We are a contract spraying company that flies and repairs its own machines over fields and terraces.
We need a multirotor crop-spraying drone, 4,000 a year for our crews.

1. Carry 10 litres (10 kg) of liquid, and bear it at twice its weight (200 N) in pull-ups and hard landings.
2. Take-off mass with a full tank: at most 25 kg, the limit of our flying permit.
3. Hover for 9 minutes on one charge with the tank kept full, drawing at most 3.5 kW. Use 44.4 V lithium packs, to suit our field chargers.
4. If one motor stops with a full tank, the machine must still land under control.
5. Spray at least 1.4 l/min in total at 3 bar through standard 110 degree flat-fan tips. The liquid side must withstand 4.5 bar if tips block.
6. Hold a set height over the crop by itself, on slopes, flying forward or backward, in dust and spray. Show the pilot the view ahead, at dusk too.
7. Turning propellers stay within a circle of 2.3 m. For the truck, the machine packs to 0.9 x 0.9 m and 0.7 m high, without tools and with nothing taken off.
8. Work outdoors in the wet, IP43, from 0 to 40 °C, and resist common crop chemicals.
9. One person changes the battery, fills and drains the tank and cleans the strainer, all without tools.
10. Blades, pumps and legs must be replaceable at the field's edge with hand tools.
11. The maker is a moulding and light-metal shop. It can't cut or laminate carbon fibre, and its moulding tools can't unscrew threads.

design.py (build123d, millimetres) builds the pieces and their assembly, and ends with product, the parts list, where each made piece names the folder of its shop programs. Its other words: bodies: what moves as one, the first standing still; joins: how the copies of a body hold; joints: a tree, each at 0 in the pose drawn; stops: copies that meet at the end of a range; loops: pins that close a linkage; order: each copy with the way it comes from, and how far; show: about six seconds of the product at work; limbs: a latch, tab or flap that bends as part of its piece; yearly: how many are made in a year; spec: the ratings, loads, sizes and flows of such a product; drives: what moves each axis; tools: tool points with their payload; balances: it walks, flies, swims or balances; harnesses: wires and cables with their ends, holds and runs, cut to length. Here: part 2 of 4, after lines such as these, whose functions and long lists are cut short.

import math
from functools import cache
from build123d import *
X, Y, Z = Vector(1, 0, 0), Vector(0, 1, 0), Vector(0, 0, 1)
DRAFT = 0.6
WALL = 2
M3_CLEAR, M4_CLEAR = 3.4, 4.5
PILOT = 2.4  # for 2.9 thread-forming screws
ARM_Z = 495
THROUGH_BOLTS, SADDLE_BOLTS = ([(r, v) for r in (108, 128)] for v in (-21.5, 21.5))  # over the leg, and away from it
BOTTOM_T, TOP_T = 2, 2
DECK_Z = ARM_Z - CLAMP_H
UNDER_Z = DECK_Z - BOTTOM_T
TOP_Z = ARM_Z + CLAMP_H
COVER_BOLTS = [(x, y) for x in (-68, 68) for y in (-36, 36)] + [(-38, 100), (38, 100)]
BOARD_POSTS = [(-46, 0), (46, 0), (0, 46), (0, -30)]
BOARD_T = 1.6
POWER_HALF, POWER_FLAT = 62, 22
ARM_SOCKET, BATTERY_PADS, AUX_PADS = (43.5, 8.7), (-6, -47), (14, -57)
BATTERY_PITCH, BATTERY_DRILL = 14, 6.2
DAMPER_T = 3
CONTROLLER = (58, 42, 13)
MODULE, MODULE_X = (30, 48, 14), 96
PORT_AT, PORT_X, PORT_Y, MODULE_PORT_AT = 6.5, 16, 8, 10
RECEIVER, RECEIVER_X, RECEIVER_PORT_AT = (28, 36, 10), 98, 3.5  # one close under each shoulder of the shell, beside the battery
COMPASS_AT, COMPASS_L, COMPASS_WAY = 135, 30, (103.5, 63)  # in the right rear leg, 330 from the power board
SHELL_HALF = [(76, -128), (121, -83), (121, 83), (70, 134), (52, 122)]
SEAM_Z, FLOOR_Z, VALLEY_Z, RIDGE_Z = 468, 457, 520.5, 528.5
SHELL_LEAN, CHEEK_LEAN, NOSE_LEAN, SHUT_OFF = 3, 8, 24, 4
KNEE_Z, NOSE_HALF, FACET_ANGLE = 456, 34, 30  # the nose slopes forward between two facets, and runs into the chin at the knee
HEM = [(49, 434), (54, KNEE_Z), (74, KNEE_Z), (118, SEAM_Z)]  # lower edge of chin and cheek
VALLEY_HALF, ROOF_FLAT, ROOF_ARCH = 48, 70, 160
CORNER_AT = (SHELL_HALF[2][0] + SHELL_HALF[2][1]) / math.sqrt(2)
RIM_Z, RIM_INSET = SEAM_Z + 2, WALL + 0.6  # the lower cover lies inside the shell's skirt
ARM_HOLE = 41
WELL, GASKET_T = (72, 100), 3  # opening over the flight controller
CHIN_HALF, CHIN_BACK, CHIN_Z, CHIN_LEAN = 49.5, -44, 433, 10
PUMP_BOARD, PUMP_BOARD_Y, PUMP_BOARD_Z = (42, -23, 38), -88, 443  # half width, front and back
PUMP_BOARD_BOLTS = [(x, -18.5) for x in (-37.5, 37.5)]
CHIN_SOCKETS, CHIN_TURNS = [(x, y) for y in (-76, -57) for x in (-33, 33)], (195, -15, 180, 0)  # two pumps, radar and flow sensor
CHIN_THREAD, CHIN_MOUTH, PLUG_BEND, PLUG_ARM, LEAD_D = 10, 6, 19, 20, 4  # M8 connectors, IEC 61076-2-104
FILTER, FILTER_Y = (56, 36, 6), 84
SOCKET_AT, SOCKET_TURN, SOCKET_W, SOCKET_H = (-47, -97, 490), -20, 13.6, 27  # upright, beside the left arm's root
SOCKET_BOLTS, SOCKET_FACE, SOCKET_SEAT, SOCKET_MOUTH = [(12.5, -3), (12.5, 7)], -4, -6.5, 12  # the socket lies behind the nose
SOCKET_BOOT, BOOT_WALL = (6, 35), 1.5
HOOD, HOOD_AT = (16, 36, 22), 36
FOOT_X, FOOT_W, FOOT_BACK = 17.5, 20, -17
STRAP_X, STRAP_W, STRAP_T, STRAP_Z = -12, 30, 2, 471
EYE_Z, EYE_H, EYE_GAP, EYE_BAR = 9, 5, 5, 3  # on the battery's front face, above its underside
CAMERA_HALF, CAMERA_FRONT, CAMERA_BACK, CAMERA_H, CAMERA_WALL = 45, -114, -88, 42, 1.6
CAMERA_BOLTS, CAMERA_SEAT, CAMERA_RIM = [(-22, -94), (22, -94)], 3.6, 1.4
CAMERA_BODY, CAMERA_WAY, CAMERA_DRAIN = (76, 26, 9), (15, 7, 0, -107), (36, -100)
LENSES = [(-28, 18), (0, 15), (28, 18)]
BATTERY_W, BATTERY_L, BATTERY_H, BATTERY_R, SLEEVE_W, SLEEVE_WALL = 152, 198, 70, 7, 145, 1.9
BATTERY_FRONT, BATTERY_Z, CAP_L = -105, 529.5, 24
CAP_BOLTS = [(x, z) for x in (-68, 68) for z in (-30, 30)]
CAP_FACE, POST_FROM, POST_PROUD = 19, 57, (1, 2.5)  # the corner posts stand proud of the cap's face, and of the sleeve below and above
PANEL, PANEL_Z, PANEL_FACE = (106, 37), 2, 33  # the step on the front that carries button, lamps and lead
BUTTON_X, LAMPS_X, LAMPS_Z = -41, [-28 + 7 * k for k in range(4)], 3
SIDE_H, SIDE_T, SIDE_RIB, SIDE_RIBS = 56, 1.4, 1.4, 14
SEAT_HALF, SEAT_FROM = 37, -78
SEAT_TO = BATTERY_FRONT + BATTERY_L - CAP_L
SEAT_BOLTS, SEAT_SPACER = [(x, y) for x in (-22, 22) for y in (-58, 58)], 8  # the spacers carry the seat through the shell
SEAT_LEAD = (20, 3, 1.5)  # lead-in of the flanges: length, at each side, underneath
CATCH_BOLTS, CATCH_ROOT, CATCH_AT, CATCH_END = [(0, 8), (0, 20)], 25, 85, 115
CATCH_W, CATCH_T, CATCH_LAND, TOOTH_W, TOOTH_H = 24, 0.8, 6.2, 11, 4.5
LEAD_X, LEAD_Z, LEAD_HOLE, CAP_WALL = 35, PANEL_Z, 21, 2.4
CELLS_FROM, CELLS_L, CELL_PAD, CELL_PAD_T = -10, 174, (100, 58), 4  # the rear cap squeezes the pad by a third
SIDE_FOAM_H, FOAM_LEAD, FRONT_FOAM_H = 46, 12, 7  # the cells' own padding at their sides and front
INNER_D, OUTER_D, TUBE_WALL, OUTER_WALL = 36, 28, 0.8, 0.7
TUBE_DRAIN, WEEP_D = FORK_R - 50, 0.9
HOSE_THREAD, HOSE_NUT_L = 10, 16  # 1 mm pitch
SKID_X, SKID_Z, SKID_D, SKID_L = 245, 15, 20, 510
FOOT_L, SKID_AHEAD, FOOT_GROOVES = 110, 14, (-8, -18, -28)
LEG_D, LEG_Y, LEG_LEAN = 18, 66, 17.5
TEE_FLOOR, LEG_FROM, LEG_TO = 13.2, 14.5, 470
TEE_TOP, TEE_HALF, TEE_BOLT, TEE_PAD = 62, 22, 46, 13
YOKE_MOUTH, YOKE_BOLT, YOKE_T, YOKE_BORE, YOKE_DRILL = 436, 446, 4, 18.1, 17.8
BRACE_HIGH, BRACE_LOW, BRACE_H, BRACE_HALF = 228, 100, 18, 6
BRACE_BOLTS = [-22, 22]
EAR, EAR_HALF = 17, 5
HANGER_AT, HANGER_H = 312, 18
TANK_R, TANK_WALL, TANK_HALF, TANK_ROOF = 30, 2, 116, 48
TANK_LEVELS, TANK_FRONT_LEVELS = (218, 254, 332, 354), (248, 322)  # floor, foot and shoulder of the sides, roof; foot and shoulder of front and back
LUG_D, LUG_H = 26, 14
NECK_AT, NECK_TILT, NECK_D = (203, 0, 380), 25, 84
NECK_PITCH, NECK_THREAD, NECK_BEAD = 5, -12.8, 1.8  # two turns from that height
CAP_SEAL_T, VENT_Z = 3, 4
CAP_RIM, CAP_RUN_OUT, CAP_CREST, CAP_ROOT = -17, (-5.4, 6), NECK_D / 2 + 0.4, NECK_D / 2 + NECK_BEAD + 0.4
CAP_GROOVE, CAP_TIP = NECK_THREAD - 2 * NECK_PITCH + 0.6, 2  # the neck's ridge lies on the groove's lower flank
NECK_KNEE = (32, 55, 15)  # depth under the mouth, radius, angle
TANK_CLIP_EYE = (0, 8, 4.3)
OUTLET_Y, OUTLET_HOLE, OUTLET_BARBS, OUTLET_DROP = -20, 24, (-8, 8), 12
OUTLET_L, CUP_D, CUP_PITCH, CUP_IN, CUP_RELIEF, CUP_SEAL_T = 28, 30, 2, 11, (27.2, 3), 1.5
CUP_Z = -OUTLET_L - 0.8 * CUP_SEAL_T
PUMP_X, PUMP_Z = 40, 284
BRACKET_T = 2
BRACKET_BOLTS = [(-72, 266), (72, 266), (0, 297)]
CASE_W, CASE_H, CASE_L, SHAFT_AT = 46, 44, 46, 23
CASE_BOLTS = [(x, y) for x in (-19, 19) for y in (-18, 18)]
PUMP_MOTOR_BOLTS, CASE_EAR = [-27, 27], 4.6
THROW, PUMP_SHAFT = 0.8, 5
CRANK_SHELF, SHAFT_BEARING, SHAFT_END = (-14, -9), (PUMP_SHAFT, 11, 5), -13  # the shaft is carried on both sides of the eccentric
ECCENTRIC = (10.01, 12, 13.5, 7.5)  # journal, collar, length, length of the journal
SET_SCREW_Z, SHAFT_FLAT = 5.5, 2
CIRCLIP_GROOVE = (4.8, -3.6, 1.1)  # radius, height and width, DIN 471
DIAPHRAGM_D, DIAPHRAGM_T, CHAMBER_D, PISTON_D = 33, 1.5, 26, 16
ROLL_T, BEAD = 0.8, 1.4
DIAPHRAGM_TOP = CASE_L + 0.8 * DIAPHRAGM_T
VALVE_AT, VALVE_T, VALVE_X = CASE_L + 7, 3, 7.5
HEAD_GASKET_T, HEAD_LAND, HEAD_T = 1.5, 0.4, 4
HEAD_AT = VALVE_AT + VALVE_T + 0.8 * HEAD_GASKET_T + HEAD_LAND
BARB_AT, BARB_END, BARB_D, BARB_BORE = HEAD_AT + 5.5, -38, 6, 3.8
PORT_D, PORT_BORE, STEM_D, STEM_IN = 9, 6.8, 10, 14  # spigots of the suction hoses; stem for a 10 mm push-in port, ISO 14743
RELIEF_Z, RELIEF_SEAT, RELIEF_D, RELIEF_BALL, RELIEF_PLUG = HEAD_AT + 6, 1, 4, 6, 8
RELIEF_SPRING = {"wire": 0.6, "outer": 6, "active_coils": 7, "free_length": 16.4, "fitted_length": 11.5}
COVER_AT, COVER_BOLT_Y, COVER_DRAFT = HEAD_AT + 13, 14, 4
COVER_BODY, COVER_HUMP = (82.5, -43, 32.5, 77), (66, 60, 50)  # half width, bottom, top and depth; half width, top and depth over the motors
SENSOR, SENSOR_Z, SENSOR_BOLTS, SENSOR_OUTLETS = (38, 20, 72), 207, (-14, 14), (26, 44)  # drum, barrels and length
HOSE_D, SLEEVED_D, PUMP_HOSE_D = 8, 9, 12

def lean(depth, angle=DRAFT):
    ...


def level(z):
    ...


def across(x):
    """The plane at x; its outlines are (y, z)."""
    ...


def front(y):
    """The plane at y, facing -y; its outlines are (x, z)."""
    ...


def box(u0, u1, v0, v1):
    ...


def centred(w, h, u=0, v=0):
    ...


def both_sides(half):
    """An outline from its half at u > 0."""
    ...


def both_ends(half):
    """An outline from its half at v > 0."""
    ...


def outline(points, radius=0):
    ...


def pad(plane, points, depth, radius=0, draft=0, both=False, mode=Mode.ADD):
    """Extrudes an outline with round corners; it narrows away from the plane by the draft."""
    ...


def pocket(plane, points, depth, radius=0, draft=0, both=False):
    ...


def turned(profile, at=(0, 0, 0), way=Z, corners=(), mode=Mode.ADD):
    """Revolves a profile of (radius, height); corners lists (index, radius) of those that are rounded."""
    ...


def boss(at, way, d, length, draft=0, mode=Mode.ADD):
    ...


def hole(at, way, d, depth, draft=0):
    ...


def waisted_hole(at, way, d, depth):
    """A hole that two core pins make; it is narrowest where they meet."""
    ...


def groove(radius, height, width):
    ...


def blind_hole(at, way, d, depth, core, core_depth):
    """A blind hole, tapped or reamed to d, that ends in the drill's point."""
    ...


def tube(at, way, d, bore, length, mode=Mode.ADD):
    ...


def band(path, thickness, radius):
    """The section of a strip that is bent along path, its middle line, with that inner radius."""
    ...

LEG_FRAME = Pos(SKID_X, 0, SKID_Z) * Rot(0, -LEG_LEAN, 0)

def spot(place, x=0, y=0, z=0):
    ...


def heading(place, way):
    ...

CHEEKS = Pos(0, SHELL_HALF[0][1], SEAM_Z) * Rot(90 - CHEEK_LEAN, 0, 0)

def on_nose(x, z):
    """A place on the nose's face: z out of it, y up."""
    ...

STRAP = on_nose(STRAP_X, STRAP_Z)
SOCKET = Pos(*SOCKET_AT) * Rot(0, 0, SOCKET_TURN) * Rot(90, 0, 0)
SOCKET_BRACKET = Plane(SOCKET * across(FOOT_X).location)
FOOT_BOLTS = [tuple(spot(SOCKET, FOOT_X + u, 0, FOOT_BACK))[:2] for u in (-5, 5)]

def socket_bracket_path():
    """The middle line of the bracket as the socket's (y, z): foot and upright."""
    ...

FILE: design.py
def make_socket_bracket():
    """Carries the main socket, so that the shell lifts off without it"""
    with BuildPart() as part:
        pad(SOCKET_BRACKET, band(socket_bracket_path(), BRACKET_T, BRACKET_T), FOOT_W / 2, both=True)
        for x, y in SOCKET_BOLTS:
            hole(spot(SOCKET, x, y, SOCKET_SEAT + 1), heading(SOCKET, -Z), M3_CLEAR, BRACKET_T + 2)
        for x, y in FOOT_BOLTS:
            hole((x, y, DECK_Z), Z, M3_CLEAR, BRACKET_T)
    return part.part


def make_damper_pad():
    with BuildPart() as part:
        pad(level(0), centred(CONTROLLER[0] - 6, CONTROLLER[1] - 6), DAMPER_T, 4)
    return part.part


def make_power_board():
    with BuildPart() as part:
        pad(level(0), both_sides([(POWER_FLAT, -POWER_HALF), (POWER_HALF, -POWER_FLAT), (POWER_HALF, POWER_FLAT), (POWER_FLAT, POWER_HALF)]), BOARD_T)
        for x, y in BOARD_POSTS:
            hole((x, y, 0), Z, 3.2, BOARD_T)
        for (x, y), pitch, d in ((BATTERY_PADS, BATTERY_PITCH, BATTERY_DRILL), (AUX_PADS, 4.8, 1.55)):
            for side in (-1, 1):
                hole((x + side * pitch / 2, y, 0), Z, d, BOARD_T)
    return part.part


def make_pump_board():
    with BuildPart() as part:
        pad(level(0), box(-PUMP_BOARD[0], *PUMP_BOARD), BOARD_T, 4)
        pocket(level(0), centred(10, 16, 0, PUMP_BOARD[1]), BOARD_T, 3)  # for the camera's lead
        for x, y in PUMP_BOARD_BOLTS:
            hole((x, y, 0), Z, 3.2, BOARD_T)
    return part.part


def shell_outline(inset, half=SHELL_HALF):
    """The shell's plan at the seam, drawn in by inset."""
    points = [Vector(*p) for p in both_sides(half)]
    sides = [Z.cross((b - a).normalized()) for a, b in zip(points, [*points[1:], points[0]])]
    corners = [(p + (a + b) * (inset / (1 + a.dot(b))), a.cross(b).Z > 0) for p, a, b in zip(points, [sides[-1], *sides], sides)]
    face = outline([(p.X, p.Y) for p, _ in corners])
    for p, convex in corners:
        face = face.fillet_2d(11 - inset if convex else 6 + inset, [face.vertices().sort_by_distance(p)[0]])
    return face


def shell_roof(inset):
    """What lies under the roof: two ridges and a valley, arched down to nose and tail."""
    section = outline(both_sides([(VALLEY_HALF + inset / 4, VALLEY_Z - inset), (66 + inset / 4, RIDGE_Z - inset), (135, 520 - inset), (135, 400)]))
    section = section.fillet_2d(12, [v for v in section.vertices() if abs(v.X) < 100])
    with BuildPart() as roof:
        pad(front(ROOF_FLAT), section, 2 * ROOF_FLAT)
        for side in (-1, 1):
            revolve(front(side * ROOF_FLAT) * section, Axis((0, side * ROOF_FLAT, VALLEY_Z - ROOF_ARCH), X * -side), 60)
    return roof.part


@cache
def shell_form(inset):
    """The solid inside the upper shell's skin, or inset from it."""
    foot, half = CHIN_Z - 3, NOSE_HALF + lean(inset, FACET_ANGLE / 2)
    with BuildPart() as form:
        pad(level(foot), shell_outline(inset - lean(SEAM_Z - foot, SHELL_LEAN), [(60, -144), *SHELL_HALF[1:]]), RIDGE_Z + 2 - foot, draft=SHELL_LEAN)
        split(bisect_by=Plane(CHEEKS).offset(-inset), keep=Keep.BOTTOM)
        fillet([e for e in form.faces().sort_by(Axis.Y)[0].edges() if abs(e.center().X) > 1], 9 - inset)
        add(shell_roof(inset), mode=Mode.INTERSECT)
        fillet(form.edges(Select.NEW), 6 - inset)
        pocket(Plane(on_nose(0, KNEE_Z) * front(120).location), both_sides([(half, -inset), (half + 60, lean(60, FACET_ANGLE) - inset), (half + 60, 60)]), 130, 4 + inset)
        fillet(form.edges(Select.NEW), 4 - inset)
    return form.part


CORNERS = [Plane(Rot(0, 0, 45 + 90 * k) * across(134).location) for k in range(4)]


def notch_half(z):
    return ARM_HOLE / 2 / math.cos(math.radians(SHUT_OFF)) + lean(ARM_Z - z, SHUT_OFF)


def arm_notches():
    """The U round each arm; under the arm a tab of the lower cover fills it."""
    top = ARM_Z + ARM_HOLE / 2 * math.sin(math.radians(SHUT_OFF))
    with BuildSketch() as notch:
        with BuildLine():
            sides = Polyline(both_sides([(notch_half(z), z) for z in (top, KNEE_Z - 2)]))
            ThreePointArc(sides @ 1, (0, ARM_Z + ARM_HOLE / 2), sides @ 0)
        make_face()
    return [Solid.extrude(corner * notch.face(), corner.z_dir * 16) for corner in CORNERS]


def socket_window():
    with BuildPart() as window:  # it squeezes the socket's gasket by a fifth
        pad(Plane(SOCKET).offset(SOCKET_MOUTH - 2), centred(SOCKET_W + 1.4 * BOOT_WALL, SOCKET_H + 1.4 * BOOT_WALL), 90, 2.6, -DRAFT)
    return window.part


def chin_and_cheeks():
    """What hangs below the skirt at the front."""
    hem = outline(both_sides(HEM))
    return Solid.extrude(front(SHELL_HALF[1][1]) * hem.fillet_2d(3, [v for v in hem.vertices() if v.Y < SEAM_Z]), -Y * 100)


def make_shell(drilled=True):
    with BuildPart() as part:
        pad(level(SEAM_Z), centred(300, 400), 100)
        add(chin_and_cheeks())
        add(shell_form(0), mode=Mode.INTERSECT)
        add(shell_form(WALL), mode=Mode.SUBTRACT)
        add([*arm_notches(), socket_window()], mode=Mode.SUBTRACT)
        for x, y in SEAT_BOLTS:
            boss((x, y, VALLEY_Z - 1), -Z, SEAT_SPACER + 3, VALLEY_Z - 1 - TOP_Z - TOP_T, 2)
            hole((x, y, TOP_Z), Z, SEAT_SPACER + 0.1, 10 if drilled else VALLEY_Z - WALL - TOP_Z)
        if drilled:
            hole(spot(STRAP, z=1), heading(STRAP, -Z), M3_CLEAR, 5)
    return part.part


@cache
def cover_form(inset):
    """The solid inside the lower cover's skin, or inset from it: a tray, and a wedge behind the shell's chin."""
    wider = lean(RIM_Z - CHIN_Z, CHIN_LEAN) - inset
    with BuildPart() as form:
        pad(level(RIM_Z), box(-CHIN_HALF - wider, CHIN_HALF + wider, -170, CHIN_BACK + wider), CHIN_Z + inset - RIM_Z, 15 - inset, CHIN_LEAN)
        fillet(form.edges().group_by(Axis.Z)[0], 5 - inset)
        pad(level(FLOOR_Z + inset), centred(300, 400), 30)
        fillet(form.edges(Select.NEW), 2 + inset)
        pad(level(RIM_Z), shell_outline(RIM_INSET + inset), CHIN_Z - RIM_Z - 1, draft=SHELL_LEAN, mode=Mode.INTERSECT)
        fillet(form.edges(Select.NEW), 3 - inset)
    return form.part


def nose_relief():
    """Where the shell's nose passes over the lower cover's front wall."""
    return Solid.extrude(front(-118) * outline(both_sides([(NOSE_HALF + 1.5, KNEE_Z + 4.5), (NOSE_HALF + 9, RIM_Z)])), -Y * 60)


def make_lower_cover():
    skin, root = CORNER_AT - lean(RIM_Z - SEAM_Z, SHELL_LEAN), RIM_Z - 6
    with BuildPart() as tab:
        pad(front(0), [(skin, RIM_Z), (skin - lean(ARM_Z - RIM_Z, SHELL_LEAN), ARM_Z), (skin - 3.1, ARM_Z), (skin - 3.6, root), (skin - 3.2, root), (skin - 0.1, RIM_Z - 3)], 30, both=True)
        pad(across(134), both_sides([(notch_half(RIM_Z) - 0.6, root), *[(notch_half(z) - 0.3, z) for z in (RIM_Z, ARM_Z - 5)]]), 16, mode=Mode.INTERSECT)
        hole((134, 0, ARM_Z), X, ARM_HOLE, 16)
    with BuildPart() as part:
        add(cover_form(0))
        add([cover_form(WALL), nose_relief()], mode=Mode.SUBTRACT)
        add([tab.part.rotate(Axis.Z, 45 + 90 * k) for k in range(4)])
        for x in (-1, 1):
            for y in (-LEG_Y, LEG_Y):
                pocket(level(FLOOR_Z - 1), centred(50, 27, x * 116, y), 16, 12.8, 2)
        for x, y in COVER_BOLTS:
            boss((x, y, FLOOR_Z + 1), Z, 6.4, UNDER_Z - FLOOR_Z - 1, DRAFT)
            hole((x, y, UNDER_Z), -Z, PILOT, 12)
        for x, y in PUMP_BOARD_BOLTS:
            boss((x, y + PUMP_BOARD_Y, CHIN_Z + 1), Z, 6, PUMP_BOARD_Z - CHIN_Z - 1, 1)
            hole((x, y + PUMP_BOARD_Y, PUMP_BOARD_Z), -Z, PILOT, 8.6)
        for x, y in CHIN_SOCKETS:
            hole((x, y, CHIN_Z), Z, CHIN_THREAD + 0.3, WALL)
        pocket(level(CHIN_Z), centred(*CAMERA_WAY), WALL, 1.5)
        for x, y in CAMERA_BOLTS:
            boss((x, y, CHIN_Z + 1), Z, 6.4, PUMP_BOARD_Z - CHIN_Z - 1.4, 1)
            hole((x, y, CHIN_Z), Z, PILOT, 10)
        pad(level(FLOOR_Z + WALL), centred(FILTER[0] + 3, FILTER[1] + 3, 0, FILTER_Y), FILTER[2], 4.5, 1)  # frame of the air filter
        pocket(level(FLOOR_Z + WALL + FILTER[2]), centred(*FILTER[:2], 0, FILTER_Y), -FILTER[2], 3, 1)
        for k in range(-3, 4):
            pocket(level(FLOOR_Z), centred(3, FILTER[1] - 8, 7 * k, FILTER_Y), WALL, 1.2)
    return part.part


def make_air_filter():
    with BuildPart() as part:
        pad(level(0), centred(FILTER[0] + 1.5, FILTER[1] + 1.5), FILTER[2], 3.75)
    return part.part


def make_shell_gasket():
    with BuildPart() as part:
        pad(level(0), centred(88, 134), GASKET_T, 16)
        pocket(level(0), centred(WELL[0], WELL[1] - 2), GASKET_T, 10)
        for x, y in SEAT_BOLTS:
            hole((x, y, 0), Z, SEAT_SPACER + 3.5, GASKET_T)
    return part.part


def make_socket_gasket():
    """A boot that is pushed through the shell's window onto the socket; the plug's neck lies in it."""
    start, stop = SOCKET_BOOT
    with BuildPart() as part:
        pad(level(start), centred(SOCKET_W + 2 * BOOT_WALL, SOCKET_H + 2 * BOOT_WALL), stop - start, 3)
        pocket(level(start), centred(SOCKET_W - 0.4, SOCKET_H - 0.4), stop - start, 1.3)
    return part.part


def camera_outline(inset):
    return outline(box(inset - CAMERA_HALF, CAMERA_HALF - inset, CAMERA_FRONT + inset, CAMERA_BACK - inset), 6 - inset)


def make_camera_housing(drilled=True):
    """The lamps' heat sink. Open at the top, where it is screwed under the chin on a gasket; the origin is on the chin."""
    with BuildPart() as part:
        for inset, mode in ((0, Mode.ADD), (CAMERA_WALL, Mode.SUBTRACT)):
            with BuildPart(mode=mode) as form:
                pad(level(0), camera_outline(inset), inset - CAMERA_H, draft=1)
                fillet(form.edges().group_by(Axis.Z)[0], 4 - inset)
        for x, y in CAMERA_BOLTS:
            boss((x, y, 1 - CAMERA_H), Z, 10, CAMERA_H - 1, DRAFT)
            pad(level(1.5 - CAMERA_H), box(x - 4.9, x + 4.9, y, CAMERA_BACK - 1.05), CAMERA_H - 1.5, draft=DRAFT)
        split(bisect_by=level(-CAMERA_RIM), keep=Keep.BOTTOM)
        for x, y in CAMERA_BOLTS:
            boss((x, y, -CAMERA_RIM), Z, 6, CAMERA_RIM, 2)  # they set the gasket's squeeze
            hole((x, y, -CAMERA_H), Z, 7, CAMERA_H - CAMERA_SEAT, DRAFT)
            hole((x, y, 0), -Z, 3.2, CAMERA_SEAT)
        for x, d in LENSES:
            hole((x, CAMERA_FRONT, -CAMERA_H / 2), Y, d, 4)
        if drilled:
            hole((*CAMERA_DRAIN, -CAMERA_H), Z, WEEP_D, CAMERA_WALL)
    return part.part


def make_camera_gasket():
    with BuildPart() as part:
        pad(level(0), camera_outline(0), 2)
        pocket(level(0), centred(*CAMERA_WAY), 2, 1.5)
        for x, y in CAMERA_BOLTS:
            hole((x, y, 0), Z, 6, 2)
    return part.part


def make_camera():
    """Camera between two lamps on one carrier; the origin is behind the housing's front wall, y to the rear."""
    with BuildPart() as part:
        pad(front(0), centred(*CAMERA_BODY[:2]), -CAMERA_BODY[2], 3)
        for x, d in LENSES:
            turned([(0, 0), (d / 2 - 0.2, 0), (d / 2 - 0.2, 3), (d / 2 - 2, 3), (d / 2 - 3, 1.5), (0, 2.8)], (x, 0, 0), -Y)
    return part.part


def module(size, height, ports):
    """A cased unit with JST GH sockets at that height: x, y, the way that they face, pins."""
    pad(level(0), centred(*size[:2]), size[2], 3)
    for x, y, way, pins in ports:
        pocket(Plane((x, y, height), x_dir=Z.cross(way), z_dir=way), centred(1.25 * pins + 1.7, 4.6), -3.2)


def make_flight_controller():
    x, y = CONTROLLER[0] / 2, CONTROLLER[1] / 2
    with BuildPart() as part:
        module(CONTROLLER, PORT_AT, [(PORT_X, -y, -Y, 11), (0, y, Y, 14), (-x, -PORT_Y, -X, 6), (-x, PORT_Y, -X, 4), (x, -PORT_Y, X, 4), (x, PORT_Y, X, 5)])
    return part.part


def make_radio_link():
    with BuildPart() as part:
        module(MODULE, MODULE_PORT_AT, [(MODULE[0] / 2, 0, X, 6)])
        for y in (-16, 16):
            boss((6, y, MODULE[2]), Z, 2, 1)
    return part.part


def make_satellite_receiver():
    with BuildPart() as part:
        module(RECEIVER, RECEIVER_PORT_AT, [(0, -RECEIVER[1] / 2, -Y, 4)])
    return part.part


def make_compass():
    with BuildPart() as part:
        boss((0, 0, 0), Z, LEG_D - 2 * TUBE_WALL + 0.4, COMPASS_L)
        chamfer(part.edges().filter_by(GeomType.CIRCLE), 1)
    return part.part


def make_chin_socket():
    """Soldered under the pump board, and sealed in the chin by its flange; z runs down from the chin's underside."""
    r, tail = CHIN_THREAD / 2, CHIN_Z - PUMP_BOARD_Z
    with BuildPart() as part:
        turned([(0, tail), (4.5, tail), (4.5, -WALL - 2), (6.5, -WALL - 2), (6.5, -WALL), (r, -WALL), (r, CHIN_MOUTH), (4, CHIN_MOUTH), (4, -1), (0, -1)])
    return part.part


def make_chin_nut():
    with BuildPart() as part:
        pad(level(0), hexagon(12), 2.5)
        hole((0, 0, 0), Z, CHIN_THREAD, 2.5)
    return part.part


def make_chin_plug():
    with BuildPart() as part:
        turned([(0, -0.5), (4, -0.5), (4, CHIN_MOUTH), (6.2, CHIN_MOUTH), (6.2, 12), (5, 12.5), (5, PLUG_BEND + 5), (0, PLUG_BEND + 5)], corners=[(6, 2)])
        turned([(0, 0), (4.5, 0), (4.5, 12), (3, PLUG_ARM), (0, PLUG_ARM)], (0, 0, PLUG_BEND), X)
    return part.part


# ---------------------------------------------------------------- battery: its sections are (x, z) about its middle


def make_battery_sleeve():
    low = -BATTERY_H / 2
    length = BATTERY_L - 2 * CAP_L
    with BuildPart() as part:
        pad(front(length), centred(SLEEVE_W, BATTERY_H), length, BATTERY_R)
        pocket(front(length), centred(SLEEVE_W - 2 * SLEEVE_WALL, BATTERY_H - 2 * SLEEVE_WALL), length, BATTERY_R - SLEEVE_WALL)
        for x, z in CAP_BOLTS:
            boss((x, 0, z), Y, 6.6, length)
            hole((x, 0, z), Y, PILOT, length)
            pocket(front(length), centred(1.2, 4, x, z - math.copysign(2.4, z)), length)
        for s in (-1, 1):  # rails that hook under the seat
            pad(front(length), [(s * (SEAT_HALF + u), low + v) for u, v in ((0.3, 1), (2.3, 1), (2.3, -5.3), (-4, -5.3), (-4, -3.3), (0.3, -3.3))], length)
    return part.part


def make_battery_side():
    """A ribbed guard on the sleeve's side, between the corner posts; z runs outward."""
    length = BATTERY_L - 2 * CAP_L - 0.6
    pitch = (length - SIDE_RIB) / SIDE_RIBS
    with BuildPart() as part:
        pad(level(0), centred(length, SIDE_H), SIDE_T + SIDE_RIB, draft=2)
        for k in range(SIDE_RIBS):
            pocket(level(SIDE_T + SIDE_RIB), centred(pitch - SIDE_RIB, SIDE_H - 5, (k + 0.5 - SIDE_RIBS / 2) * pitch), -SIDE_RIB, draft=35)
    return part.part


def cap_block(points, length, radius, draft, inset):
    """A block of an end cap with round edges, or the hollow in it."""
    with BuildPart() as block:
        pad(front(0), points, length - inset, radius - inset, draft)
        fillet(block.edges().group_by(Axis.Y)[0], 3.6 - inset)
    return block.part


def battery_cap_form(inset, stepped):
    with BuildPart() as form:
        add(cap_block(centred(SLEEVE_W + 1 - 2 * inset, BATTERY_H - 2 * inset), CAP_FACE, BATTERY_R, 4, inset))
        if stepped:
            add(cap_block(centred(*[size - 2 * inset + 2 * lean(CAP_FACE, 6) for size in PANEL], 0, PANEL_Z), PANEL_FACE, 9, 6, inset))
            fillet([e for e in form.edges(Select.NEW) if e.center().Y < -1], 1.2 + inset)
    return form.part


def battery_cap(stepped=False):
    """An end cap, from the sleeve's face at y = 0 toward -y; its screws are sunk in the corner posts."""
    low, high, middle = -BATTERY_H / 2 - POST_PROUD[0], BATTERY_H / 2 + POST_PROUD[1], (BATTERY_W / 2 + POST_FROM) / 2
    width = BATTERY_W / 2 - POST_FROM
    with BuildPart() as hollow:
        add(battery_cap_form(CAP_WALL, stepped))
        for side in (-1, 1):
            add(cap_block(centred(width - 6, BATTERY_H - 2.6, side * (middle - 0.6), 0.4), CAP_L, 6, 1, CAP_WALL))
        for x, z in CAP_BOLTS:
            pocket(front(-CAP_L), centred(20, 20, x + math.copysign(5, x), z + math.copysign(5, z)), -CAP_L, 5, DRAFT)
    add(battery_cap_form(0, stepped))
    for side in (-1, 1):
        add(cap_block(centred(width, high - low, side * middle, (low + high) / 2), CAP_L, 5, 1, 0))
    add(hollow.part, mode=Mode.SUBTRACT)
    for x, z in CAP_BOLTS:
        hole((x + math.copysign(0.8, x), -CAP_L, z + (0.6 if z > 0 else 0)), Y, 8, CAP_L - 3, DRAFT)
        hole((x, 0, z), -Y, 3.2, 4)


def strap_slot():
    return centred(STRAP_W + 2, EYE_GAP, STRAP_X, -CAP_FACE - EYE_GAP / 2)


def make_battery_front_cap():
    with BuildPart() as part:
        battery_cap(stepped=True)
        pad(front(1 - CAP_FACE), centred(STRAP_W + 10, EYE_H, STRAP_X, EYE_Z - BATTERY_H / 2), 1 + EYE_GAP + EYE_BAR, 1.5, DRAFT)  # eye for the strap
        pocket(level(-BATTERY_H / 2), strap_slot(), EYE_Z + EYE_H)
        hole((LEAD_X, -PANEL_FACE, LEAD_Z), Y, LEAD_HOLE, CAP_WALL)
        for x in LAMPS_X:  # charge lamps
            pocket(front(-PANEL_FACE), centred(3, 7, x, LAMPS_Z), -CAP_WALL, 1)
        hole((BUTTON_X, -PANEL_FACE, LAMPS_Z), Y, 10, CAP_WALL)
    return part.part


def make_battery_rear_cap():
    low, tooth = -BATTERY_H / 2, SEAT_TO - CATCH_AT
    with BuildPart() as part:
        battery_cap()
        for side in (-1, 1):  # stops against the seat
            pad(front(0), centred(16, 7, side * 23, low - 2.5), 3, 1)
        for k in (-1, 0, 1):  # three ribs make the tooth that the catch snaps behind
            pad(across(k * (TOOTH_W / 2 - 1.2)), [(0, low + 1), (0, low), (tooth + 1, low - TOOTH_H), (tooth, low - TOOTH_H), (tooth, low + 2.4)], 1.2, both=True)
    return part.part


def make_cells():
    """Twelve pouch cells with their monitor board, from the sleeve's front face; their padding is drawn as the case squeezes it."""
    length, wall = BATTERY_L - 2 * CAP_L, SLEEVE_W / 2 - SLEEVE_WALL
    with BuildPart() as part:
        pad(front(CELLS_FROM), centred(124, BATTERY_H - 8), -CELLS_L, 4)
        pad(front(4), centred(120, BATTERY_H - 2 * SLEEVE_WALL), 2 * CAP_L + 8 - BATTERY_L, 1)  # padding
        pad(level(0), both_sides([(wall, 4), (wall, length - 4 - FOAM_LEAD), (60, length - 4)]), SIDE_FOAM_H / 2, both=True)  # between the screw ports
        for side in (-1, 1):  # against the front cap, above and below its step
            pad(front(0), centred(CELL_PAD[0], FRONT_FOAM_H, 0, side * (CELL_PAD[1] - FRONT_FOAM_H) / 2), CAP_FACE - CAP_WALL, 1)
        pad(front(CELLS_FROM), box(-46, 18, PANEL_Z - 11, PANEL_Z + 11), PANEL_FACE - CAP_WALL + CELLS_FROM, 2)
        boss((BUTTON_X, CAP_WALL - PANEL_FACE, LAMPS_Z), -Y, 9.4, CAP_WALL)
        for x in LAMPS_X:
            pad(front(CAP_WALL - PANEL_FACE), centred(2.6, 6.6, x, LAMPS_Z), 2, 0.9)
    return part.part


def make_cell_pad():
    """Presses the cells against the front cap, and takes up the tolerance of their length."""
    with BuildPart() as part:
        pad(level(0), centred(*CELL_PAD), CELL_PAD_T, 4)
    return part.part


def make_battery_seat():
    top, (length, aside, under) = BATTERY_Z - VALLEY_Z, SEAT_LEAD
    with BuildPart() as part:
        pad(front(SEAT_TO), both_sides([(28, 0), (28, top - 3), (SEAT_HALF, top - 3), (SEAT_HALF, top), (26, top), (26, 2), (4, 2), (4, CATCH_LAND)]), SEAT_TO - SEAT_FROM, 0.6)
        for x, y in SEAT_BOLTS:
            hole((x, y, 0), Z, M3_CLEAR, 2)
        for x, y in CATCH_BOLTS:
            hole((x, y, 0), Z, 3, CATCH_LAND)
        pocket(level(0), box(-5, 5, CATCH_ROOT + 5, SEAT_TO), top)  # the catch is free to bend from here on
        hole((0, CATCH_ROOT + 5, 0), Z, 10, top)
        for side in (-1, 1):
            pocket(level(0), [(side * SEAT_HALF, SEAT_TO - length), (side * SEAT_HALF, SEAT_TO), (side * (SEAT_HALF - aside), SEAT_TO)], top)
            pocket(across(side * SEAT_HALF), [(SEAT_TO - length, top - 3), (SEAT_TO, top - 3), (SEAT_TO, top - 3 + under)], -side * 8)
    return part.part


def make_battery_catch():
    """A leaf whose window holds the battery's tooth; a thumb on its end, behind the battery, lets go."""
    with BuildPart() as part:
        pad(level(0), box(-CATCH_W / 2, CATCH_W / 2, CATCH_BOLTS[0][1] - 6, CATCH_END), CATCH_T, 5)
        pocket(level(0), box(-TOOTH_W / 2 - 1.5, TOOTH_W / 2 + 1.5, SEAT_TO + 3, CATCH_AT + 0.1), CATCH_T, 1)
        for x, y in CATCH_BOLTS:  # their play lets the window be set against the tooth
            hole((x, y, 0), Z, M3_CLEAR, CATCH_T)
    return part.part


def make_strap():
    """From the nose round the bar of the battery's eye, and back onto itself."""
    gap = STRAP_T / 2 + 0.1
    bar = BATTERY_FRONT + CAP_L - CAP_FACE - EYE_GAP
    behind, ahead = bar + gap, bar - EYE_BAR - gap
    over, under = BATTERY_Z + EYE_Z + EYE_H / 2 + STRAP_T / 2, BATTERY_Z + EYE_Z - EYE_H / 2 - 1
    end, brow, back, tip = (tuple(spot(on_nose(0, z), z=off))[1:] for z, off in ((KNEE_Z + 2, STRAP_T / 2), (512, STRAP_T / 2), (510, 3 * gap), (492, 3 * gap)))
    path = [end, brow, (behind, under), (behind, over), (ahead, over), (ahead, under - 4), back, tip]
    with BuildPart() as part:
        pad(across(STRAP_X), band(path, STRAP_T, 0.2), STRAP_W / 2, both=True)
        hole(spot(STRAP, z=-1), heading(STRAP, Z), M3_CLEAR, 5)
    return part.part


def make_main_socket():  # AS150 pair in a housing with one ear
    with BuildPart() as part:
        pad(level(SOCKET_SEAT), centred(SOCKET_W, SOCKET_H), SOCKET_MOUTH - SOCKET_SEAT, 1.5)
        pad(level(SOCKET_SEAT), box(0, 17, -8, 12), SOCKET_FACE - SOCKET_SEAT, 3)
        pad(level(SOCKET_SEAT), centred(10, 25), -4, 1.5)
        pocket(level(SOCKET_MOUTH), centred(11, 24), -14, 1)
        for x, y in SOCKET_BOLTS:
            hole((x, y, SOCKET_SEAT), Z, 3.2, 3)
    return part.part


def make_main_plug():  # AS150 pair in a right-angle hood
    with BuildPart() as part:
        pad(level(SOCKET_MOUTH), centred(11.06, 24.06), -14, 1)
        pad(level(SOCKET_MOUTH), centred(SOCKET_W - 0.4, SOCKET_H - 0.4), HOOD_AT - SOCKET_MOUTH, 1.3)
        pad(level(HOOD_AT), centred(*HOOD[:2]), HOOD[2], 4)
        chamfer(part.edges().group_by(Axis.Z)[-1], 1.5)
        for k in range(4):
            for side in (-1, 1):
                pocket(level(HOOD_AT + 4 + 3.5 * k), centred(HOOD[0], 1.6, 0, side * HOOD[1] / 2), 1.5)
    return part.part


# ---------------------------------------------------------------- landing gear


def make_leg():
    with BuildPart() as part:
        tube((0, 0, LEG_FROM), Z, LEG_D, LEG_D - 2 * TUBE_WALL, LEG_TO - LEG_FROM)
        for z in (TEE_BOLT, YOKE_BOLT):
            hole((-LEG_D, 0, z), X, M3_CLEAR, 2 * LEG_D)
    return part.part


def make_skid():
    with BuildPart() as part:
        tube((0, -SKID_L / 2 - SKID_AHEAD, 0), Y, SKID_D, SKID_D - 2 * TUBE_WALL, SKID_L)
        for y in (-LEG_Y, LEG_Y):
            hole((-SKID_D, y, 0), X, M3_CLEAR, 2 * SKID_D)
    return part.part


def make_skid_sleeve():
    """z runs outward from the skid's end."""
    with BuildPart() as part:
        turned([(SKID_D / 2 - 0.2, 5 - FOOT_L), (13, 5 - FOOT_L), (SKID_Z, -40), (SKID_Z, 5), (8, 5), (8, 0), (SKID_D / 2 - 0.2, 0)], corners=[(3, 2)])
        for z in FOOT_GROOVES:
            groove(SKID_Z - 0.6, z, 2)
    return part.part

def make_skid_tee(drilled=True):
    mouth = LEG_D / 2 + 0.48
    with BuildPart() as part:
        boss((0, -TEE_HALF, 0), Y, SKID_D + 5.6, 2 * TEE_HALF)
        turned([(0, 0), (12, 0), (12, TEE_TOP - 4), (12.7, TEE_TOP - 3), (12.7, TEE_TOP), (0, TEE_TOP)])
        fillet(part.edges(Select.NEW), 1.4)
        pad(across(0), both_sides([(TEE_HALF - 1, 11), (11, 36)]), 1.2, both=True)
        for z in (0, TEE_BOLT):
            for way in (X, -X):
                boss((0, 0, z), way, 9, TEE_PAD, 2)
        turned([(0, -TEE_HALF), (SKID_D / 2 + 0.25, -TEE_HALF), (SKID_D / 2 + 0.04, 0), (SKID_D / 2 + 0.25, TEE_HALF), (0, TEE_HALF)], way=Y, mode=Mode.SUBTRACT)
        turned([(0, TEE_FLOOR), (mouth - lean(TEE_TOP - TEE_FLOOR, 0.52), TEE_FLOOR), (mouth, TEE_TOP), (0, TEE_TOP)], corners=[(1, LEG_FROM - TEE_FLOOR)], mode=Mode.SUBTRACT)
        for z in (0, TEE_BOLT) if drilled else ():
            hole((-20, 0, z), X, M3_CLEAR, 40)
    return part.part


def yoke_holes(bolts):
    """Those bolts of the two root clamps above a yoke, on its top face, in the leg frame."""
    points = [Vector(*bolt).rotate(Axis.Z, 45) for bolt in bolts]
    return [spot(LEG_FRAME.inverse(), p.X, side * p.Y, UNDER_Z) for side in (-1, 1) for p in points]


def make_leg_yoke(cast=False):
    """Two leg sockets on one flange that is bolted to two root clamps, in the leg frame."""
    back = LEG_FRAME.inverse()
    top, down = Plane(back * level(UNDER_Z).location), heading(back, -Z)
    with BuildPart() as skirts:  # they close the lower cover's notches
        for y in (-LEG_Y, LEG_Y):
            pad(level(486), box(0, 24, y - 12.5, y + 12.5), -40, draft=0.55)
        pad(top, centred(2 * 118, 200), FLOOR_Z + 1 - UNDER_Z, mode=Mode.INTERSECT)
    with BuildPart() as part:
        pad(level(500), both_ends([(-7, 50), (-16, 59), (-46, 91), (-24, 114), (11.5, 77), (3, 50)]), -36, 4, DRAFT)
        pad(top, centred(300, 300), -YOKE_T, mode=Mode.INTERSECT)
        add(skirts.part)
        for y in (-LEG_Y, LEG_Y):
            boss((0, y, 486), -Z, 24.7, 486 - YOKE_MOUTH, 0.7)
        for p in yoke_holes(THROUGH_BOLTS)[::2]:
            boss((p.X - 1.3, p.Y, 486), -Z, 9, 16, 1)
        split(bisect_by=top, keep=Keep.BOTTOM)
        for y in (-LEG_Y, LEG_Y):
            hole((0, y, YOKE_MOUTH), Z, YOKE_DRILL - 0.1, LEG_TO - YOKE_MOUTH, DRAFT)
            hole((0, y, LEG_TO), Z, 13.6, 20, 1)
            for side in (-1, 1):
                hole((10.6, y + side * 7, 480), -Z, 5, 13, 4)
            if not cast:
                blind_hole((0, y, YOKE_MOUTH), Z, YOKE_BORE, LEG_TO - YOKE_MOUTH, YOKE_DRILL, LEG_TO - YOKE_MOUTH + 0.5)
                hole((-15, y, YOKE_BOLT), X, M3_CLEAR, 30)
        if not cast:
            for p in yoke_holes(SADDLE_BOLTS):
                hole(p, down, M3_CLEAR, YOKE_T)
            for p in yoke_holes(THROUGH_BOLTS):
                blind_hole(p, down, 3, 7.8, 2.5, 8.6)
    return part.part


def leg_ring(y, side, height, through):
    """A slit ring round the leg at y, with ears toward side; through is the far ear's hole."""
    turned([(0, -height / 2), (11.9, -height / 2), (12, 0), (11.9, height / 2), (0, height / 2)], (0, y, 0))
    pad(level(0), centred(2 * EAR_HALF, 14, 0, y + side * (EAR - 2)), height / 2, 1.5, DRAFT, both=True)
    waisted_hole((0, y, 0), Z, LEG_D, height)
    pocket(front(y + side * EAR), both_sides([(1, -height), (0.75, 0), (1, height)]), 10, both=True)
    hole((0, y + side * EAR, 0), X, max(through, 3.2), 8)
    hole((0, y + side * EAR, 0), -X, through, 8)


def make_leg_brace():
    with BuildPart() as part:
        pad(level(0), centred(2 * BRACE_HALF, 2 * LEG_Y - 16), BRACE_H / 2, draft=DRAFT, both=True)
        for y0, y1 in ((-53, -40), (-37.5, -24.5), (-19.5, -1.2), (1.2, 19.5), (24.5, 37.5), (40, 53)):
            for way in (-1, 1):
                pocket(level(way * BRACE_H / 2), box(-3.7, 3.7, y0, y1), -way * BRACE_H / 2, 1.5, DRAFT)
        for side in (-1, 1):
            leg_ring(side * LEG_Y, side, BRACE_H, PILOT)
            turned([(PILOT / 2, 4), (3.2, 4), (3.1, 8.4), (PILOT / 2, 8.4)], (0, side * (LEG_Y + EAR), 0), -X)
        for y in BRACE_BOLTS:
            hole((-8, y, 0), X, PILOT, 16)
    return part.part


def make_tank_hanger():
    with BuildPart() as part:
        leg_ring(0, 1, HANGER_H, M4_CLEAR)
    return part.part


# ---------------------------------------------------------------- tank

NECK = Pos(*NECK_AT) * Rot(0, NECK_TILT, 0)
TANK_FLOOR = TANK_LEVELS[0] - TANK_R


def neck_thread(root, crest, height, tip=1, turns=2):
    """A ridge with 60 degree flanks that winds up from that height, between those radii."""
    half = tip / 2 + lean(crest - root, 30)
    section = Plane.XZ * outline([(root, -half), (crest, -tip / 2), (crest, tip / 2), (root, half)])
    half_turn = Solid.sweep(section, Edge.make_helix(NECK_PITCH, NECK_PITCH / 2, crest), is_frenet=True)
    return [Pos(0, 0, height + k * NECK_PITCH / 2) * Rot(0, 0, 180 * k + 90) * half_turn for k in range(2 * turns)]


@cache
def tank_form(inset, beyond=0):
    """The solid inside the tank's skin, or inset from it; the neck runs on by beyond."""
    floor, low, high, roof = TANK_LEVELS
    clear = (EAR_HALF + LUG_H + TANK_R) / math.cos(math.radians(LEG_LEAN))
    side = [(SKID_X - lean(z - SKID_Z, LEG_LEAN) - clear, z) for z in (low, high)]  # the sides lean with the legs
    r, (drop, radius, bend) = NECK_D / 2 - inset, NECK_KNEE
    knee = Axis((-radius, 0, -drop), Y)
    with BuildPart() as spout:
        turned([(0, beyond), (r, beyond), (r, -18 - inset / 2), (r + 3, -22 - inset / 2), (r + 3, -drop), (0, -drop)])
        revolve(spout.faces().sort_by(Axis.Z)[0], knee, bend)
        boss(knee.position + X.rotate(Axis.Y, bend) * radius, -Z.rotate(Axis.Y, bend), 2 * r + 6, 118, 8)
    with BuildPart() as form:
        pad(front(0), both_sides([(45, floor), *side, (40, roof)]), 200, both=True)
        pad(across(0), both_sides([(50, floor), *[(TANK_HALF, z) for z in TANK_FRONT_LEVELS], (TANK_ROOF, roof)]), 200, both=True, mode=Mode.INTERSECT)
        offset(amount=TANK_R - inset, kind=Kind.ARC)
        add(NECK * spout.part)
        fillet(form.edges(Select.NEW), 9 + inset)
    return form.part


def make_tank():
    """The origin is the neck's mouth, with z along the neck."""
    back = NECK.inverse()
    with BuildPart() as part:
        add(back * tank_form(0))
        add(neck_thread(NECK_D / 2 - 0.3, NECK_D / 2 + NECK_BEAD, NECK_THREAD))
        add(back * tank_form(TANK_WALL, 1), mode=Mode.SUBTRACT)
        add(neck_thread(NECK_D / 2 - TANK_WALL - 0.3, NECK_D / 2 - TANK_WALL + 0.4, NECK_THREAD), mode=Mode.SUBTRACT)  # the wall follows the thread
        hole(spot(back, 0, OUTLET_Y, TANK_FLOOR - 1), heading(back, Z), OUTLET_HOLE, 5)
    return part.part


def valve_seat(x, z):
    """The holes of an umbrella valve, in a wall that starts at z."""
    hole((x, 0, z), Z, 2, VALVE_T)
    with Locations((x, 0, z + VALVE_T)), PolarLocations(3, 5, 90):
        Hole(0.9, VALVE_T)


def make_tank_cap(moulded=False):
    """z = 0 is the neck's mouth. The thread is cut on the lathe, in place of an unscrewing core"""
    r, seat = CAP_ROOT, 0.8 * CAP_SEAL_T
    top, mouth = (CAP_CREST - 0.4, CAP_CREST - 0.2) if moulded else (CAP_CREST, CAP_CREST)
    bore = [(top, seat), (mouth, CAP_RIM + r + 0.3 - mouth), (r + 0.3, CAP_RIM)]  # the thread starts and ends in a chamfer
    with BuildPart() as part:
        turned([(0, VENT_Z + VALVE_T), (8, VENT_Z + VALVE_T), (r - 8, 6), (r + 2, 4.6), (r + 2.4, CAP_RIM), (0, CAP_RIM)], corners=[(3, 2)])
        for k in range(12):
            pad(Plane(Rot(0, 0, 30 * k + 15) * Pos(0, 0, CAP_RIM)), box(r + 1, r + 4.4, -1.5, 1.5), 18, 1, 1)
        turned([(0, VENT_Z), (8, VENT_Z), (r - 9, 3.4), (r - 8, seat), *bore, (0, CAP_RIM)], mode=Mode.SUBTRACT)
        if not moulded:
            low, high = CAP_RUN_OUT[0], sum(CAP_RUN_OUT)
            turned([(0, low - 2), (r - 2, low - 2), (r, low), (r, high), (0, high)], mode=Mode.SUBTRACT)
            add(neck_thread(CAP_CREST - 0.3, r - 0.05, CAP_GROOVE, CAP_TIP, 4), mode=Mode.SUBTRACT)
        valve_seat(0, VENT_Z)  # lets air in, and no liquid out
    return part.part


def make_cap_seal():
    with BuildPart() as part:
        tube((0, 0, 0), Z, 2 * CAP_CREST + 0.4, NECK_D - 10, CAP_SEAL_T)
    return part.part


def make_tank_lug():
    with BuildPart() as part:
        turned([(0, 0), (LUG_D / 2, 0), (LUG_D / 2, 3), (6, 3.5), (5.6, LUG_H), (2.49, LUG_H), (2.38, 3), (0, 3)], corners=[(3, 1.5)])
    return part.part


def make_cable_clip():
    x, y, z = TANK_CLIP_EYE
    with BuildPart() as part:
        pad(level(0), centred(12, 26), 2, 3)
        pad(level(1), centred(LEAD_D + 3.5, 6, x, y), z + 2, draft=2)
        hole((x, y - 4, z), Y, LEAD_D, 8)
        pocket(level(z), centred(LEAD_D - 1, 8, x, y), 4)
    return part.part


def barb(at, way, length, d=BARB_D):
    """A spigot for hose of that bore; its last 12 lie in the hose."""
    r = d / 2
    turned([(0, 0), (r + 0.5, 0), (r + 0.5, length - 12), (r, length - 12), (r, length - 5), (r + 0.5, length - 5), (r - 0.1, length), (0, length)], at, way)


def hose_union(at, way):
    """A threaded spigot, on which a nut clamps the hose."""
    boss(at, way, HOSE_THREAD, HOSE_NUT_L - 12)
    barb(at, way, HOSE_NUT_L)


def make_hose_nut():
    with BuildPart() as part:
        pad(level(0), hexagon(11.5), HOSE_NUT_L, 1.5)
        turned([(0, 0), (HOSE_THREAD / 2, 0), (HOSE_THREAD / 2, 6), (HOSE_D / 2 + 0.1, HOSE_NUT_L - 5), (HOSE_D / 2 + 0.1, HOSE_NUT_L), (0, HOSE_NUT_L)], mode=Mode.SUBTRACT)
    return part.part


def make_hose_clip():
    with BuildPart() as part:
        tube((0, 0, 0), Z, PUMP_HOSE_D + 1, PORT_D, 6)
        pad(level(0), box(-1.5, 1.5, PUMP_HOSE_D / 2, PUMP_HOSE_D / 2 + 3), 6, 0.6)
    return part.part


def make_tank_outlet(tapped=True):
    """A sump under the tank, with a spigot for each pump; z = 0 is the tank's skin."""
    with BuildPart() as part:
        turned([(0, 0), (17.6, 0), (17.8, -OUTLET_DROP), (17.6, -OUTLET_L), (0, -OUTLET_L)])
        for x in OUTLET_BARBS:
            barb((x, -9, -OUTLET_DROP), -Y, 25, PORT_D)
        turned([(0, 0), (14.9, 0), (14.7, -17), (13.95, -18), (13.85, -OUTLET_L), (0, -OUTLET_L)], mode=Mode.SUBTRACT)
        for x in OUTLET_BARBS:
            hole((x, -8, -OUTLET_DROP), -Y, PORT_BORE, 30)
        if tapped:
            hole((0, 0, -OUTLET_L), Z, CUP_D, CUP_IN + 2)
    return part.part


def make_strainer_cup(moulded=False):
    """Unscrewed by hand, it brings the strainer with it and drains the tank"""
    r, (neck, relief) = CUP_D / 2, CUP_RELIEF
    spigot = [(r + 0.4, 0), (r + 0.25, CUP_IN)] if moulded else [(neck / 2, 0), (neck / 2, relief), (r, relief), (r, CUP_IN)]
    with BuildPart() as part:
        turned([(0, -2.6), (16, -2.6), (16.2, -10), (18.4, -10), (18.6, 0), *spigot, (11.1, CUP_IN), (11, 0), (0, 0)])
        for k in range(8):
            pad(Plane(Rot(0, 0, 45 * k)), box(17.5, 20.5, -1.2, 1.2), -10, 0.8, 1)
    return part.part


def make_cup_seal():
    with BuildPart() as part:
        tube((0, 0, 0), Z, 36, CUP_RELIEF[0] - 0.4, CUP_SEAL_T)
    return part.part


def make_strainer():
    """A cage that sticks in the cup and seals round the hole in the tank's floor; its mesh is left out"""
    top = 0.3 - CUP_Z
    with BuildPart() as part:
        turned([(9.5, 5), (11.25, 5), (11.25, CUP_IN), (12.5, CUP_IN), (12.5, top - 3), (13.6, top - 2), (13.6, top), (11.5, top), (10.5, top - 3), (10.5, CUP_IN + 2), (9.5, CUP_IN)])
        for k in range(3):
            pocket(Plane(Rot(0, 0, 60 * k) * Pos(0, 0, CUP_IN + 2)), centred(30, 9), top - CUP_IN - 5)
    return part.part


# ---------------------------------------------------------------- pumps: z runs forward from the bracket, y is up


def make_pump_bracket():
    low = SENSOR_Z - PUMP_Z
    with BuildPart() as part:
        pad(level(0), both_sides([(22, low - 10), (26, -32), (78, -32), (78, 22), (60, 22), (60, 50)]), BRACKET_T, 5)
        for x, z in BRACKET_BOLTS:
            hole((x, z - PUMP_Z, 0), Z, M4_CLEAR, BRACKET_T)
        for side in (-1, 1):
            pocket(level(0), centred(44, 16, side * 28, 35), BRACKET_T, 5)
            hole((side * PUMP_X, -6, 0), Z, 3, BRACKET_T)  # the crankcase breathes here
            for x, y in CASE_BOLTS[::3]:
                hole((side * PUMP_X + x, y, 0), Z, M3_CLEAR, BRACKET_T)
        for x in SENSOR_BOLTS:
            hole((x, low, 0), Z, M3_CLEAR, BRACKET_T)
    return part.part


def make_crankcase():
    with BuildPart() as part:
        pad(level(0), box(-CASE_W / 2 - 0.5, CASE_W / 2 + 0.5, -CASE_H / 2 - 0.5, CASE_H / 2 + 4), CASE_L, 3, DRAFT)
        pad(level(0), box(-32, 32, CASE_H / 2 - CASE_EAR, CASE_H / 2 + 4), SHAFT_AT + 5, 1, DRAFT)
        split(bisect_by=front(CASE_H / 2))  # the motor's seat
        room = both_sides([(15.5, -19.5), (15.5, -13), (20.5, -13), (20.5, -5.4), (15, -5.4), (15, -2.8), (20.5, -2.8), (20.5, 2.8), (15, 2.8), (15, 5.4), (20.5, 5.4), (20.5, 14.5), (14, 14.5), (14, 19.5)])
        pocket(level(0), room, CASE_L - 3, draft=0.52)
        low, high = CRANK_SHELF
        pad(level(CASE_L - 3), both_sides([(7.4, low - 0.2), (7.4, -20), (10, -20), (10, high + 0.2)]), SHAFT_AT - CASE_L - 6, draft=0.52)
        hole((0, SHAFT_END, SHAFT_AT), Y, SHAFT_BEARING[1] - 0.04, SHAFT_BEARING[2])
        hole((0, SHAFT_END, SHAFT_AT), -Y, 9, 2)
        hole((0, 0, CASE_L), -Z, CHAMBER_D, 3)
        tube((0, 0, CASE_L), -Z, DIAPHRAGM_D + 0.4, DIAPHRAGM_D - 2 * BEAD, BEAD + 0.1, Mode.SUBTRACT)
        hole((0, CASE_H / 2, SHAFT_AT), -Y, 22, 4)
        for x, y in CASE_BOLTS:
            hole((x, y, 0), Z, PILOT + 0.1, 20.5, 0.55)
            hole((x, y, CASE_L), -Z, PILOT + 0.1, 20.5, 0.55)
        for x in PUMP_MOTOR_BOLTS:
            hole((x, CASE_H / 2, SHAFT_AT), -Y, M3_CLEAR, 8)
    return part.part


def make_pump_motor():
    """z is up the shaft from the seat."""
    with BuildPart() as part:
        turned([(2.6, -2), (10.9, -2), (10.9, 0), (20, 0), (20, 29), (18, 32), (0, 32), (0, 27), (12.3, 27), (12.3, 6), (2.6, 6)])
        for x in PUMP_MOTOR_BOLTS:
            pad(level(0), centred(15, 10, x - math.copysign(3.5, x)), 2.5, 3)
            hole((x, 0, 0), Z, 3.2, 3)
    return part.part


def make_pump_rotor():
    r, tip = PUMP_SHAFT / 2 - 0.01, SHAFT_END - CASE_H / 2 - 1
    with BuildPart() as part:
        turned([(0, tip), (2, tip), (r, tip + 0.8), (r, 6), (12, 6), (12, 27), (0, 27)])
        pocket(level(SET_SCREW_Z - CASE_H / 2), box(SHAFT_FLAT, 3, -3, 3), 3, both=True)
    return part.part


def make_eccentric():
    journal, collar, length, shoulder = ECCENTRIC
    end = 2.5 - shoulder
    with BuildPart() as part:
        turned([(0, end), (journal / 2 - 0.4, end), (journal / 2, end + 0.4), (journal / 2, 2.5), (collar / 2, 2.5), (collar / 2, end + length), (0, end + length)])
        groove(*CIRCLIP_GROOVE)
        hole((-THROW, 0, end), Z, PUMP_SHAFT, length)
        hole((0, 0, SET_SCREW_Z), X, 3, collar)
    return part.part


def make_pump_yoke():
    """Slides in the crankcase's grooves; the eccentric's bearing runs in its window."""
    with BuildPart() as part:
        pad(front(0), both_sides([(19.9, 8), (19.9, 38), (3.2, 38), (3.2, CASE_L - 2)]), 2.2, 0.8, both=True)
        turned([(0, 36), (3.1, 36), (3.1, CASE_L - 2.5), (PISTON_D / 2, CASE_L - 2.3), (PISTON_D / 2, CASE_L), (3, CASE_L), (3, DIAPHRAGM_TOP), (0, DIAPHRAGM_TOP)])
        pocket(front(0), centred(26, 19.2, 0, SHAFT_AT), 4, 2, both=True)
        hole((0, 0, DIAPHRAGM_TOP), -Z, PILOT, 10)
    return part.part


def make_diaphragm():
    """A thin roll takes the stroke; the bead lies in the crankcase's groove."""
    r, inner, outer, t = DIAPHRAGM_D / 2, PISTON_D / 2, CHAMBER_D / 2, DIAPHRAGM_T
    middle = (inner + outer) / 2
    under = [(3, 0), (inner + 0.2, 0), (middle, -2.3), (outer - 0.2, 0), (r - BEAD, 0), (r - BEAD, -BEAD), (r, -BEAD)]
    dip = ROLL_T * math.sqrt(2) - 2.3
    over = [(r, t), (middle + t - dip, t), (middle, dip), (middle - t + dip, t), (3, t)]
    with BuildPart() as part:
        turned(under + over, corners=[(2, 1.2 + ROLL_T), (9, 1.2)])
    return part.part


def make_valve_plate():
    with BuildPart() as part:
        pad(level(VALVE_AT), centred(CASE_W, CASE_H), VALVE_T, 3)
        turned([(CHAMBER_D / 2 - 0.1, VALVE_AT), (CHAMBER_D / 2, DIAPHRAGM_TOP), (DIAPHRAGM_D / 2, DIAPHRAGM_TOP), (DIAPHRAGM_D / 2 + 0.1, VALVE_AT)])
        for x, y in CASE_BOLTS:
            boss((x, y, VALVE_AT), -Z, 7, VALVE_AT - CASE_L, 1)
            hole((x, y, CASE_L), Z, 3.2, 12)
        for x in (-VALVE_X, VALVE_X):
            valve_seat(x, VALVE_AT)
    return part.part


def make_umbrella_valve():
    with BuildPart() as part:
        turned([(0, 1.2), (2, 1.1), (4.5, 0.4), (4.5, 0), (1, 0), (1, -VALVE_T), (1.4, -VALVE_T), (0.7, -VALVE_T - 1.3), (0, -VALVE_T - 1.3)])
    return part.part


def make_head_gasket():
    with BuildPart() as part:
        pad(level(0), centred(CASE_W - 4, CASE_H - 4), HEAD_GASKET_T)
        for x in (-VALVE_X, VALVE_X):
            hole((x, 0, 0), Z, 11, HEAD_GASKET_T)
        for x, y in CASE_BOLTS:
            hole((x, y, 0), Z, 7.2, HEAD_GASKET_T)
    return part.part


def relief_bore(side):
    with BuildPart() as bore:
        turned([(0, -3), (RELIEF_D / 2 - 0.04, -3), (RELIEF_D / 2, RELIEF_SEAT), (3.27, RELIEF_SEAT), (3.48, CASE_W / 2), (0, CASE_W / 2)], (0, 0, RELIEF_Z), X * side)
    return bore.part


def pump_head(side, tapped):
    """The inlet and the relief valve's plug lie to that side."""
    inlet, outlet, way = side * VALVE_X, -side * VALVE_X, X * side
    with BuildPart() as part:
        pad(level(HEAD_AT), centred(CASE_W, CASE_H), HEAD_T, 3)
        boss((0, COVER_BOLT_Y, HEAD_AT + 1), Z, 6.4, COVER_AT - HEAD_AT - 1, 1)
        barb((inlet, -4, BARB_AT), -Y, -BARB_END - 4, PORT_D)
        turned([(0, 4), (STEM_D / 2, 4), (STEM_D / 2, -BARB_END - 0.8), (STEM_D / 2 - 0.6, -BARB_END), (0, -BARB_END)], (outlet, 0, BARB_AT), -Y)
        boss((inlet, 0, RELIEF_Z), way, 11.8, CASE_W / 2 - VALVE_X)
        pad(across(inlet), both_sides([(6.15, HEAD_AT + 1), (6.05, RELIEF_Z)]), side * (CASE_W / 2 - VALVE_X))
        for x in (inlet, outlet):
            boss((x, 0, HEAD_AT + 1), Z, 16.4, 11.2, 2)
            boss((x, 0, HEAD_AT), -Z, 15.6, HEAD_LAND)  # only these lands press the gasket
            pad(front(-5), [(x + u, z) for u, z in both_sides([(5.2, HEAD_AT + 1), (5.1, BARB_AT)])], CASE_H / 2 - 5)
        for x in (inlet, outlet):
            hole((x, 0, HEAD_AT - HEAD_LAND), Z, 11.4, 10.2, 2)
            hole((x, 0, BARB_AT), -Y, PORT_BORE, 40)
        add(relief_bore(side), mode=Mode.SUBTRACT)
        if tapped:
            hole((side * CASE_W / 2, 0, RELIEF_Z), -way, RELIEF_PLUG, 14)
        for x, y in CASE_BOLTS:
            boss((x, y, HEAD_AT), -Z, 7, HEAD_AT - VALVE_AT - VALVE_T)  # stops that set the gasket's squeeze
            hole((x, y, VALVE_AT), Z, 3.2, 12)
        hole((0, COVER_BOLT_Y, COVER_AT), -Z, PILOT + 0.05, 10, 0.55)
    return part.part


def make_left_pump_head(tapped=True):
    return pump_head(-1, tapped)


def make_right_pump_head(tapped=True):
    return pump_head(1, tapped)


def make_relief_spring():
    with BuildPart() as part:
        tube((0, 0, 0), Z, RELIEF_SPRING["outer"], RELIEF_SPRING["outer"] - 2 * RELIEF_SPRING["wire"], RELIEF_SPRING["fitted_length"])
    return part.part


@cache
def pump_cover_form(inset):
    """A round-edged body over the pumps, with a hump over their motors."""
    half, bottom, top, depth = COVER_BODY
    with BuildPart() as hump:
        pad(level(-6), box(inset - COVER_HUMP[0], COVER_HUMP[0] - inset, 0, COVER_HUMP[1] - inset), COVER_HUMP[2] + 6 - inset, 12 - inset, COVER_DRAFT / 2)
        fillet(hump.edges().group_by(Axis.Z)[-1], 9 - inset)
    with BuildPart() as form:
        pad(level(-6), box(inset - half, half - inset, bottom + inset, top - inset), depth + 6 - inset, 20 - inset, COVER_DRAFT)
        fillet(form.edges().group_by(Axis.Z)[-1], 13 - inset)
        add(hump.part)
        fillet([e for e in form.edges(Select.NEW) if e.center().Z > 0], 1.5 + inset)
        split(bisect_by=Plane.XY)
    return form.part


def pump_cover_notches():
    with BuildPart() as notches:
        pad(level(-1), box(-60, 60, -54, -22), COVER_AT + 1.5, draft=3)  # hoses
        for side in (-1, 1):
            pad(level(-1), centred(9, 12, side * PUMP_X, COVER_HUMP[1] - 1), 16, draft=3)  # motor leads
    return notches.part
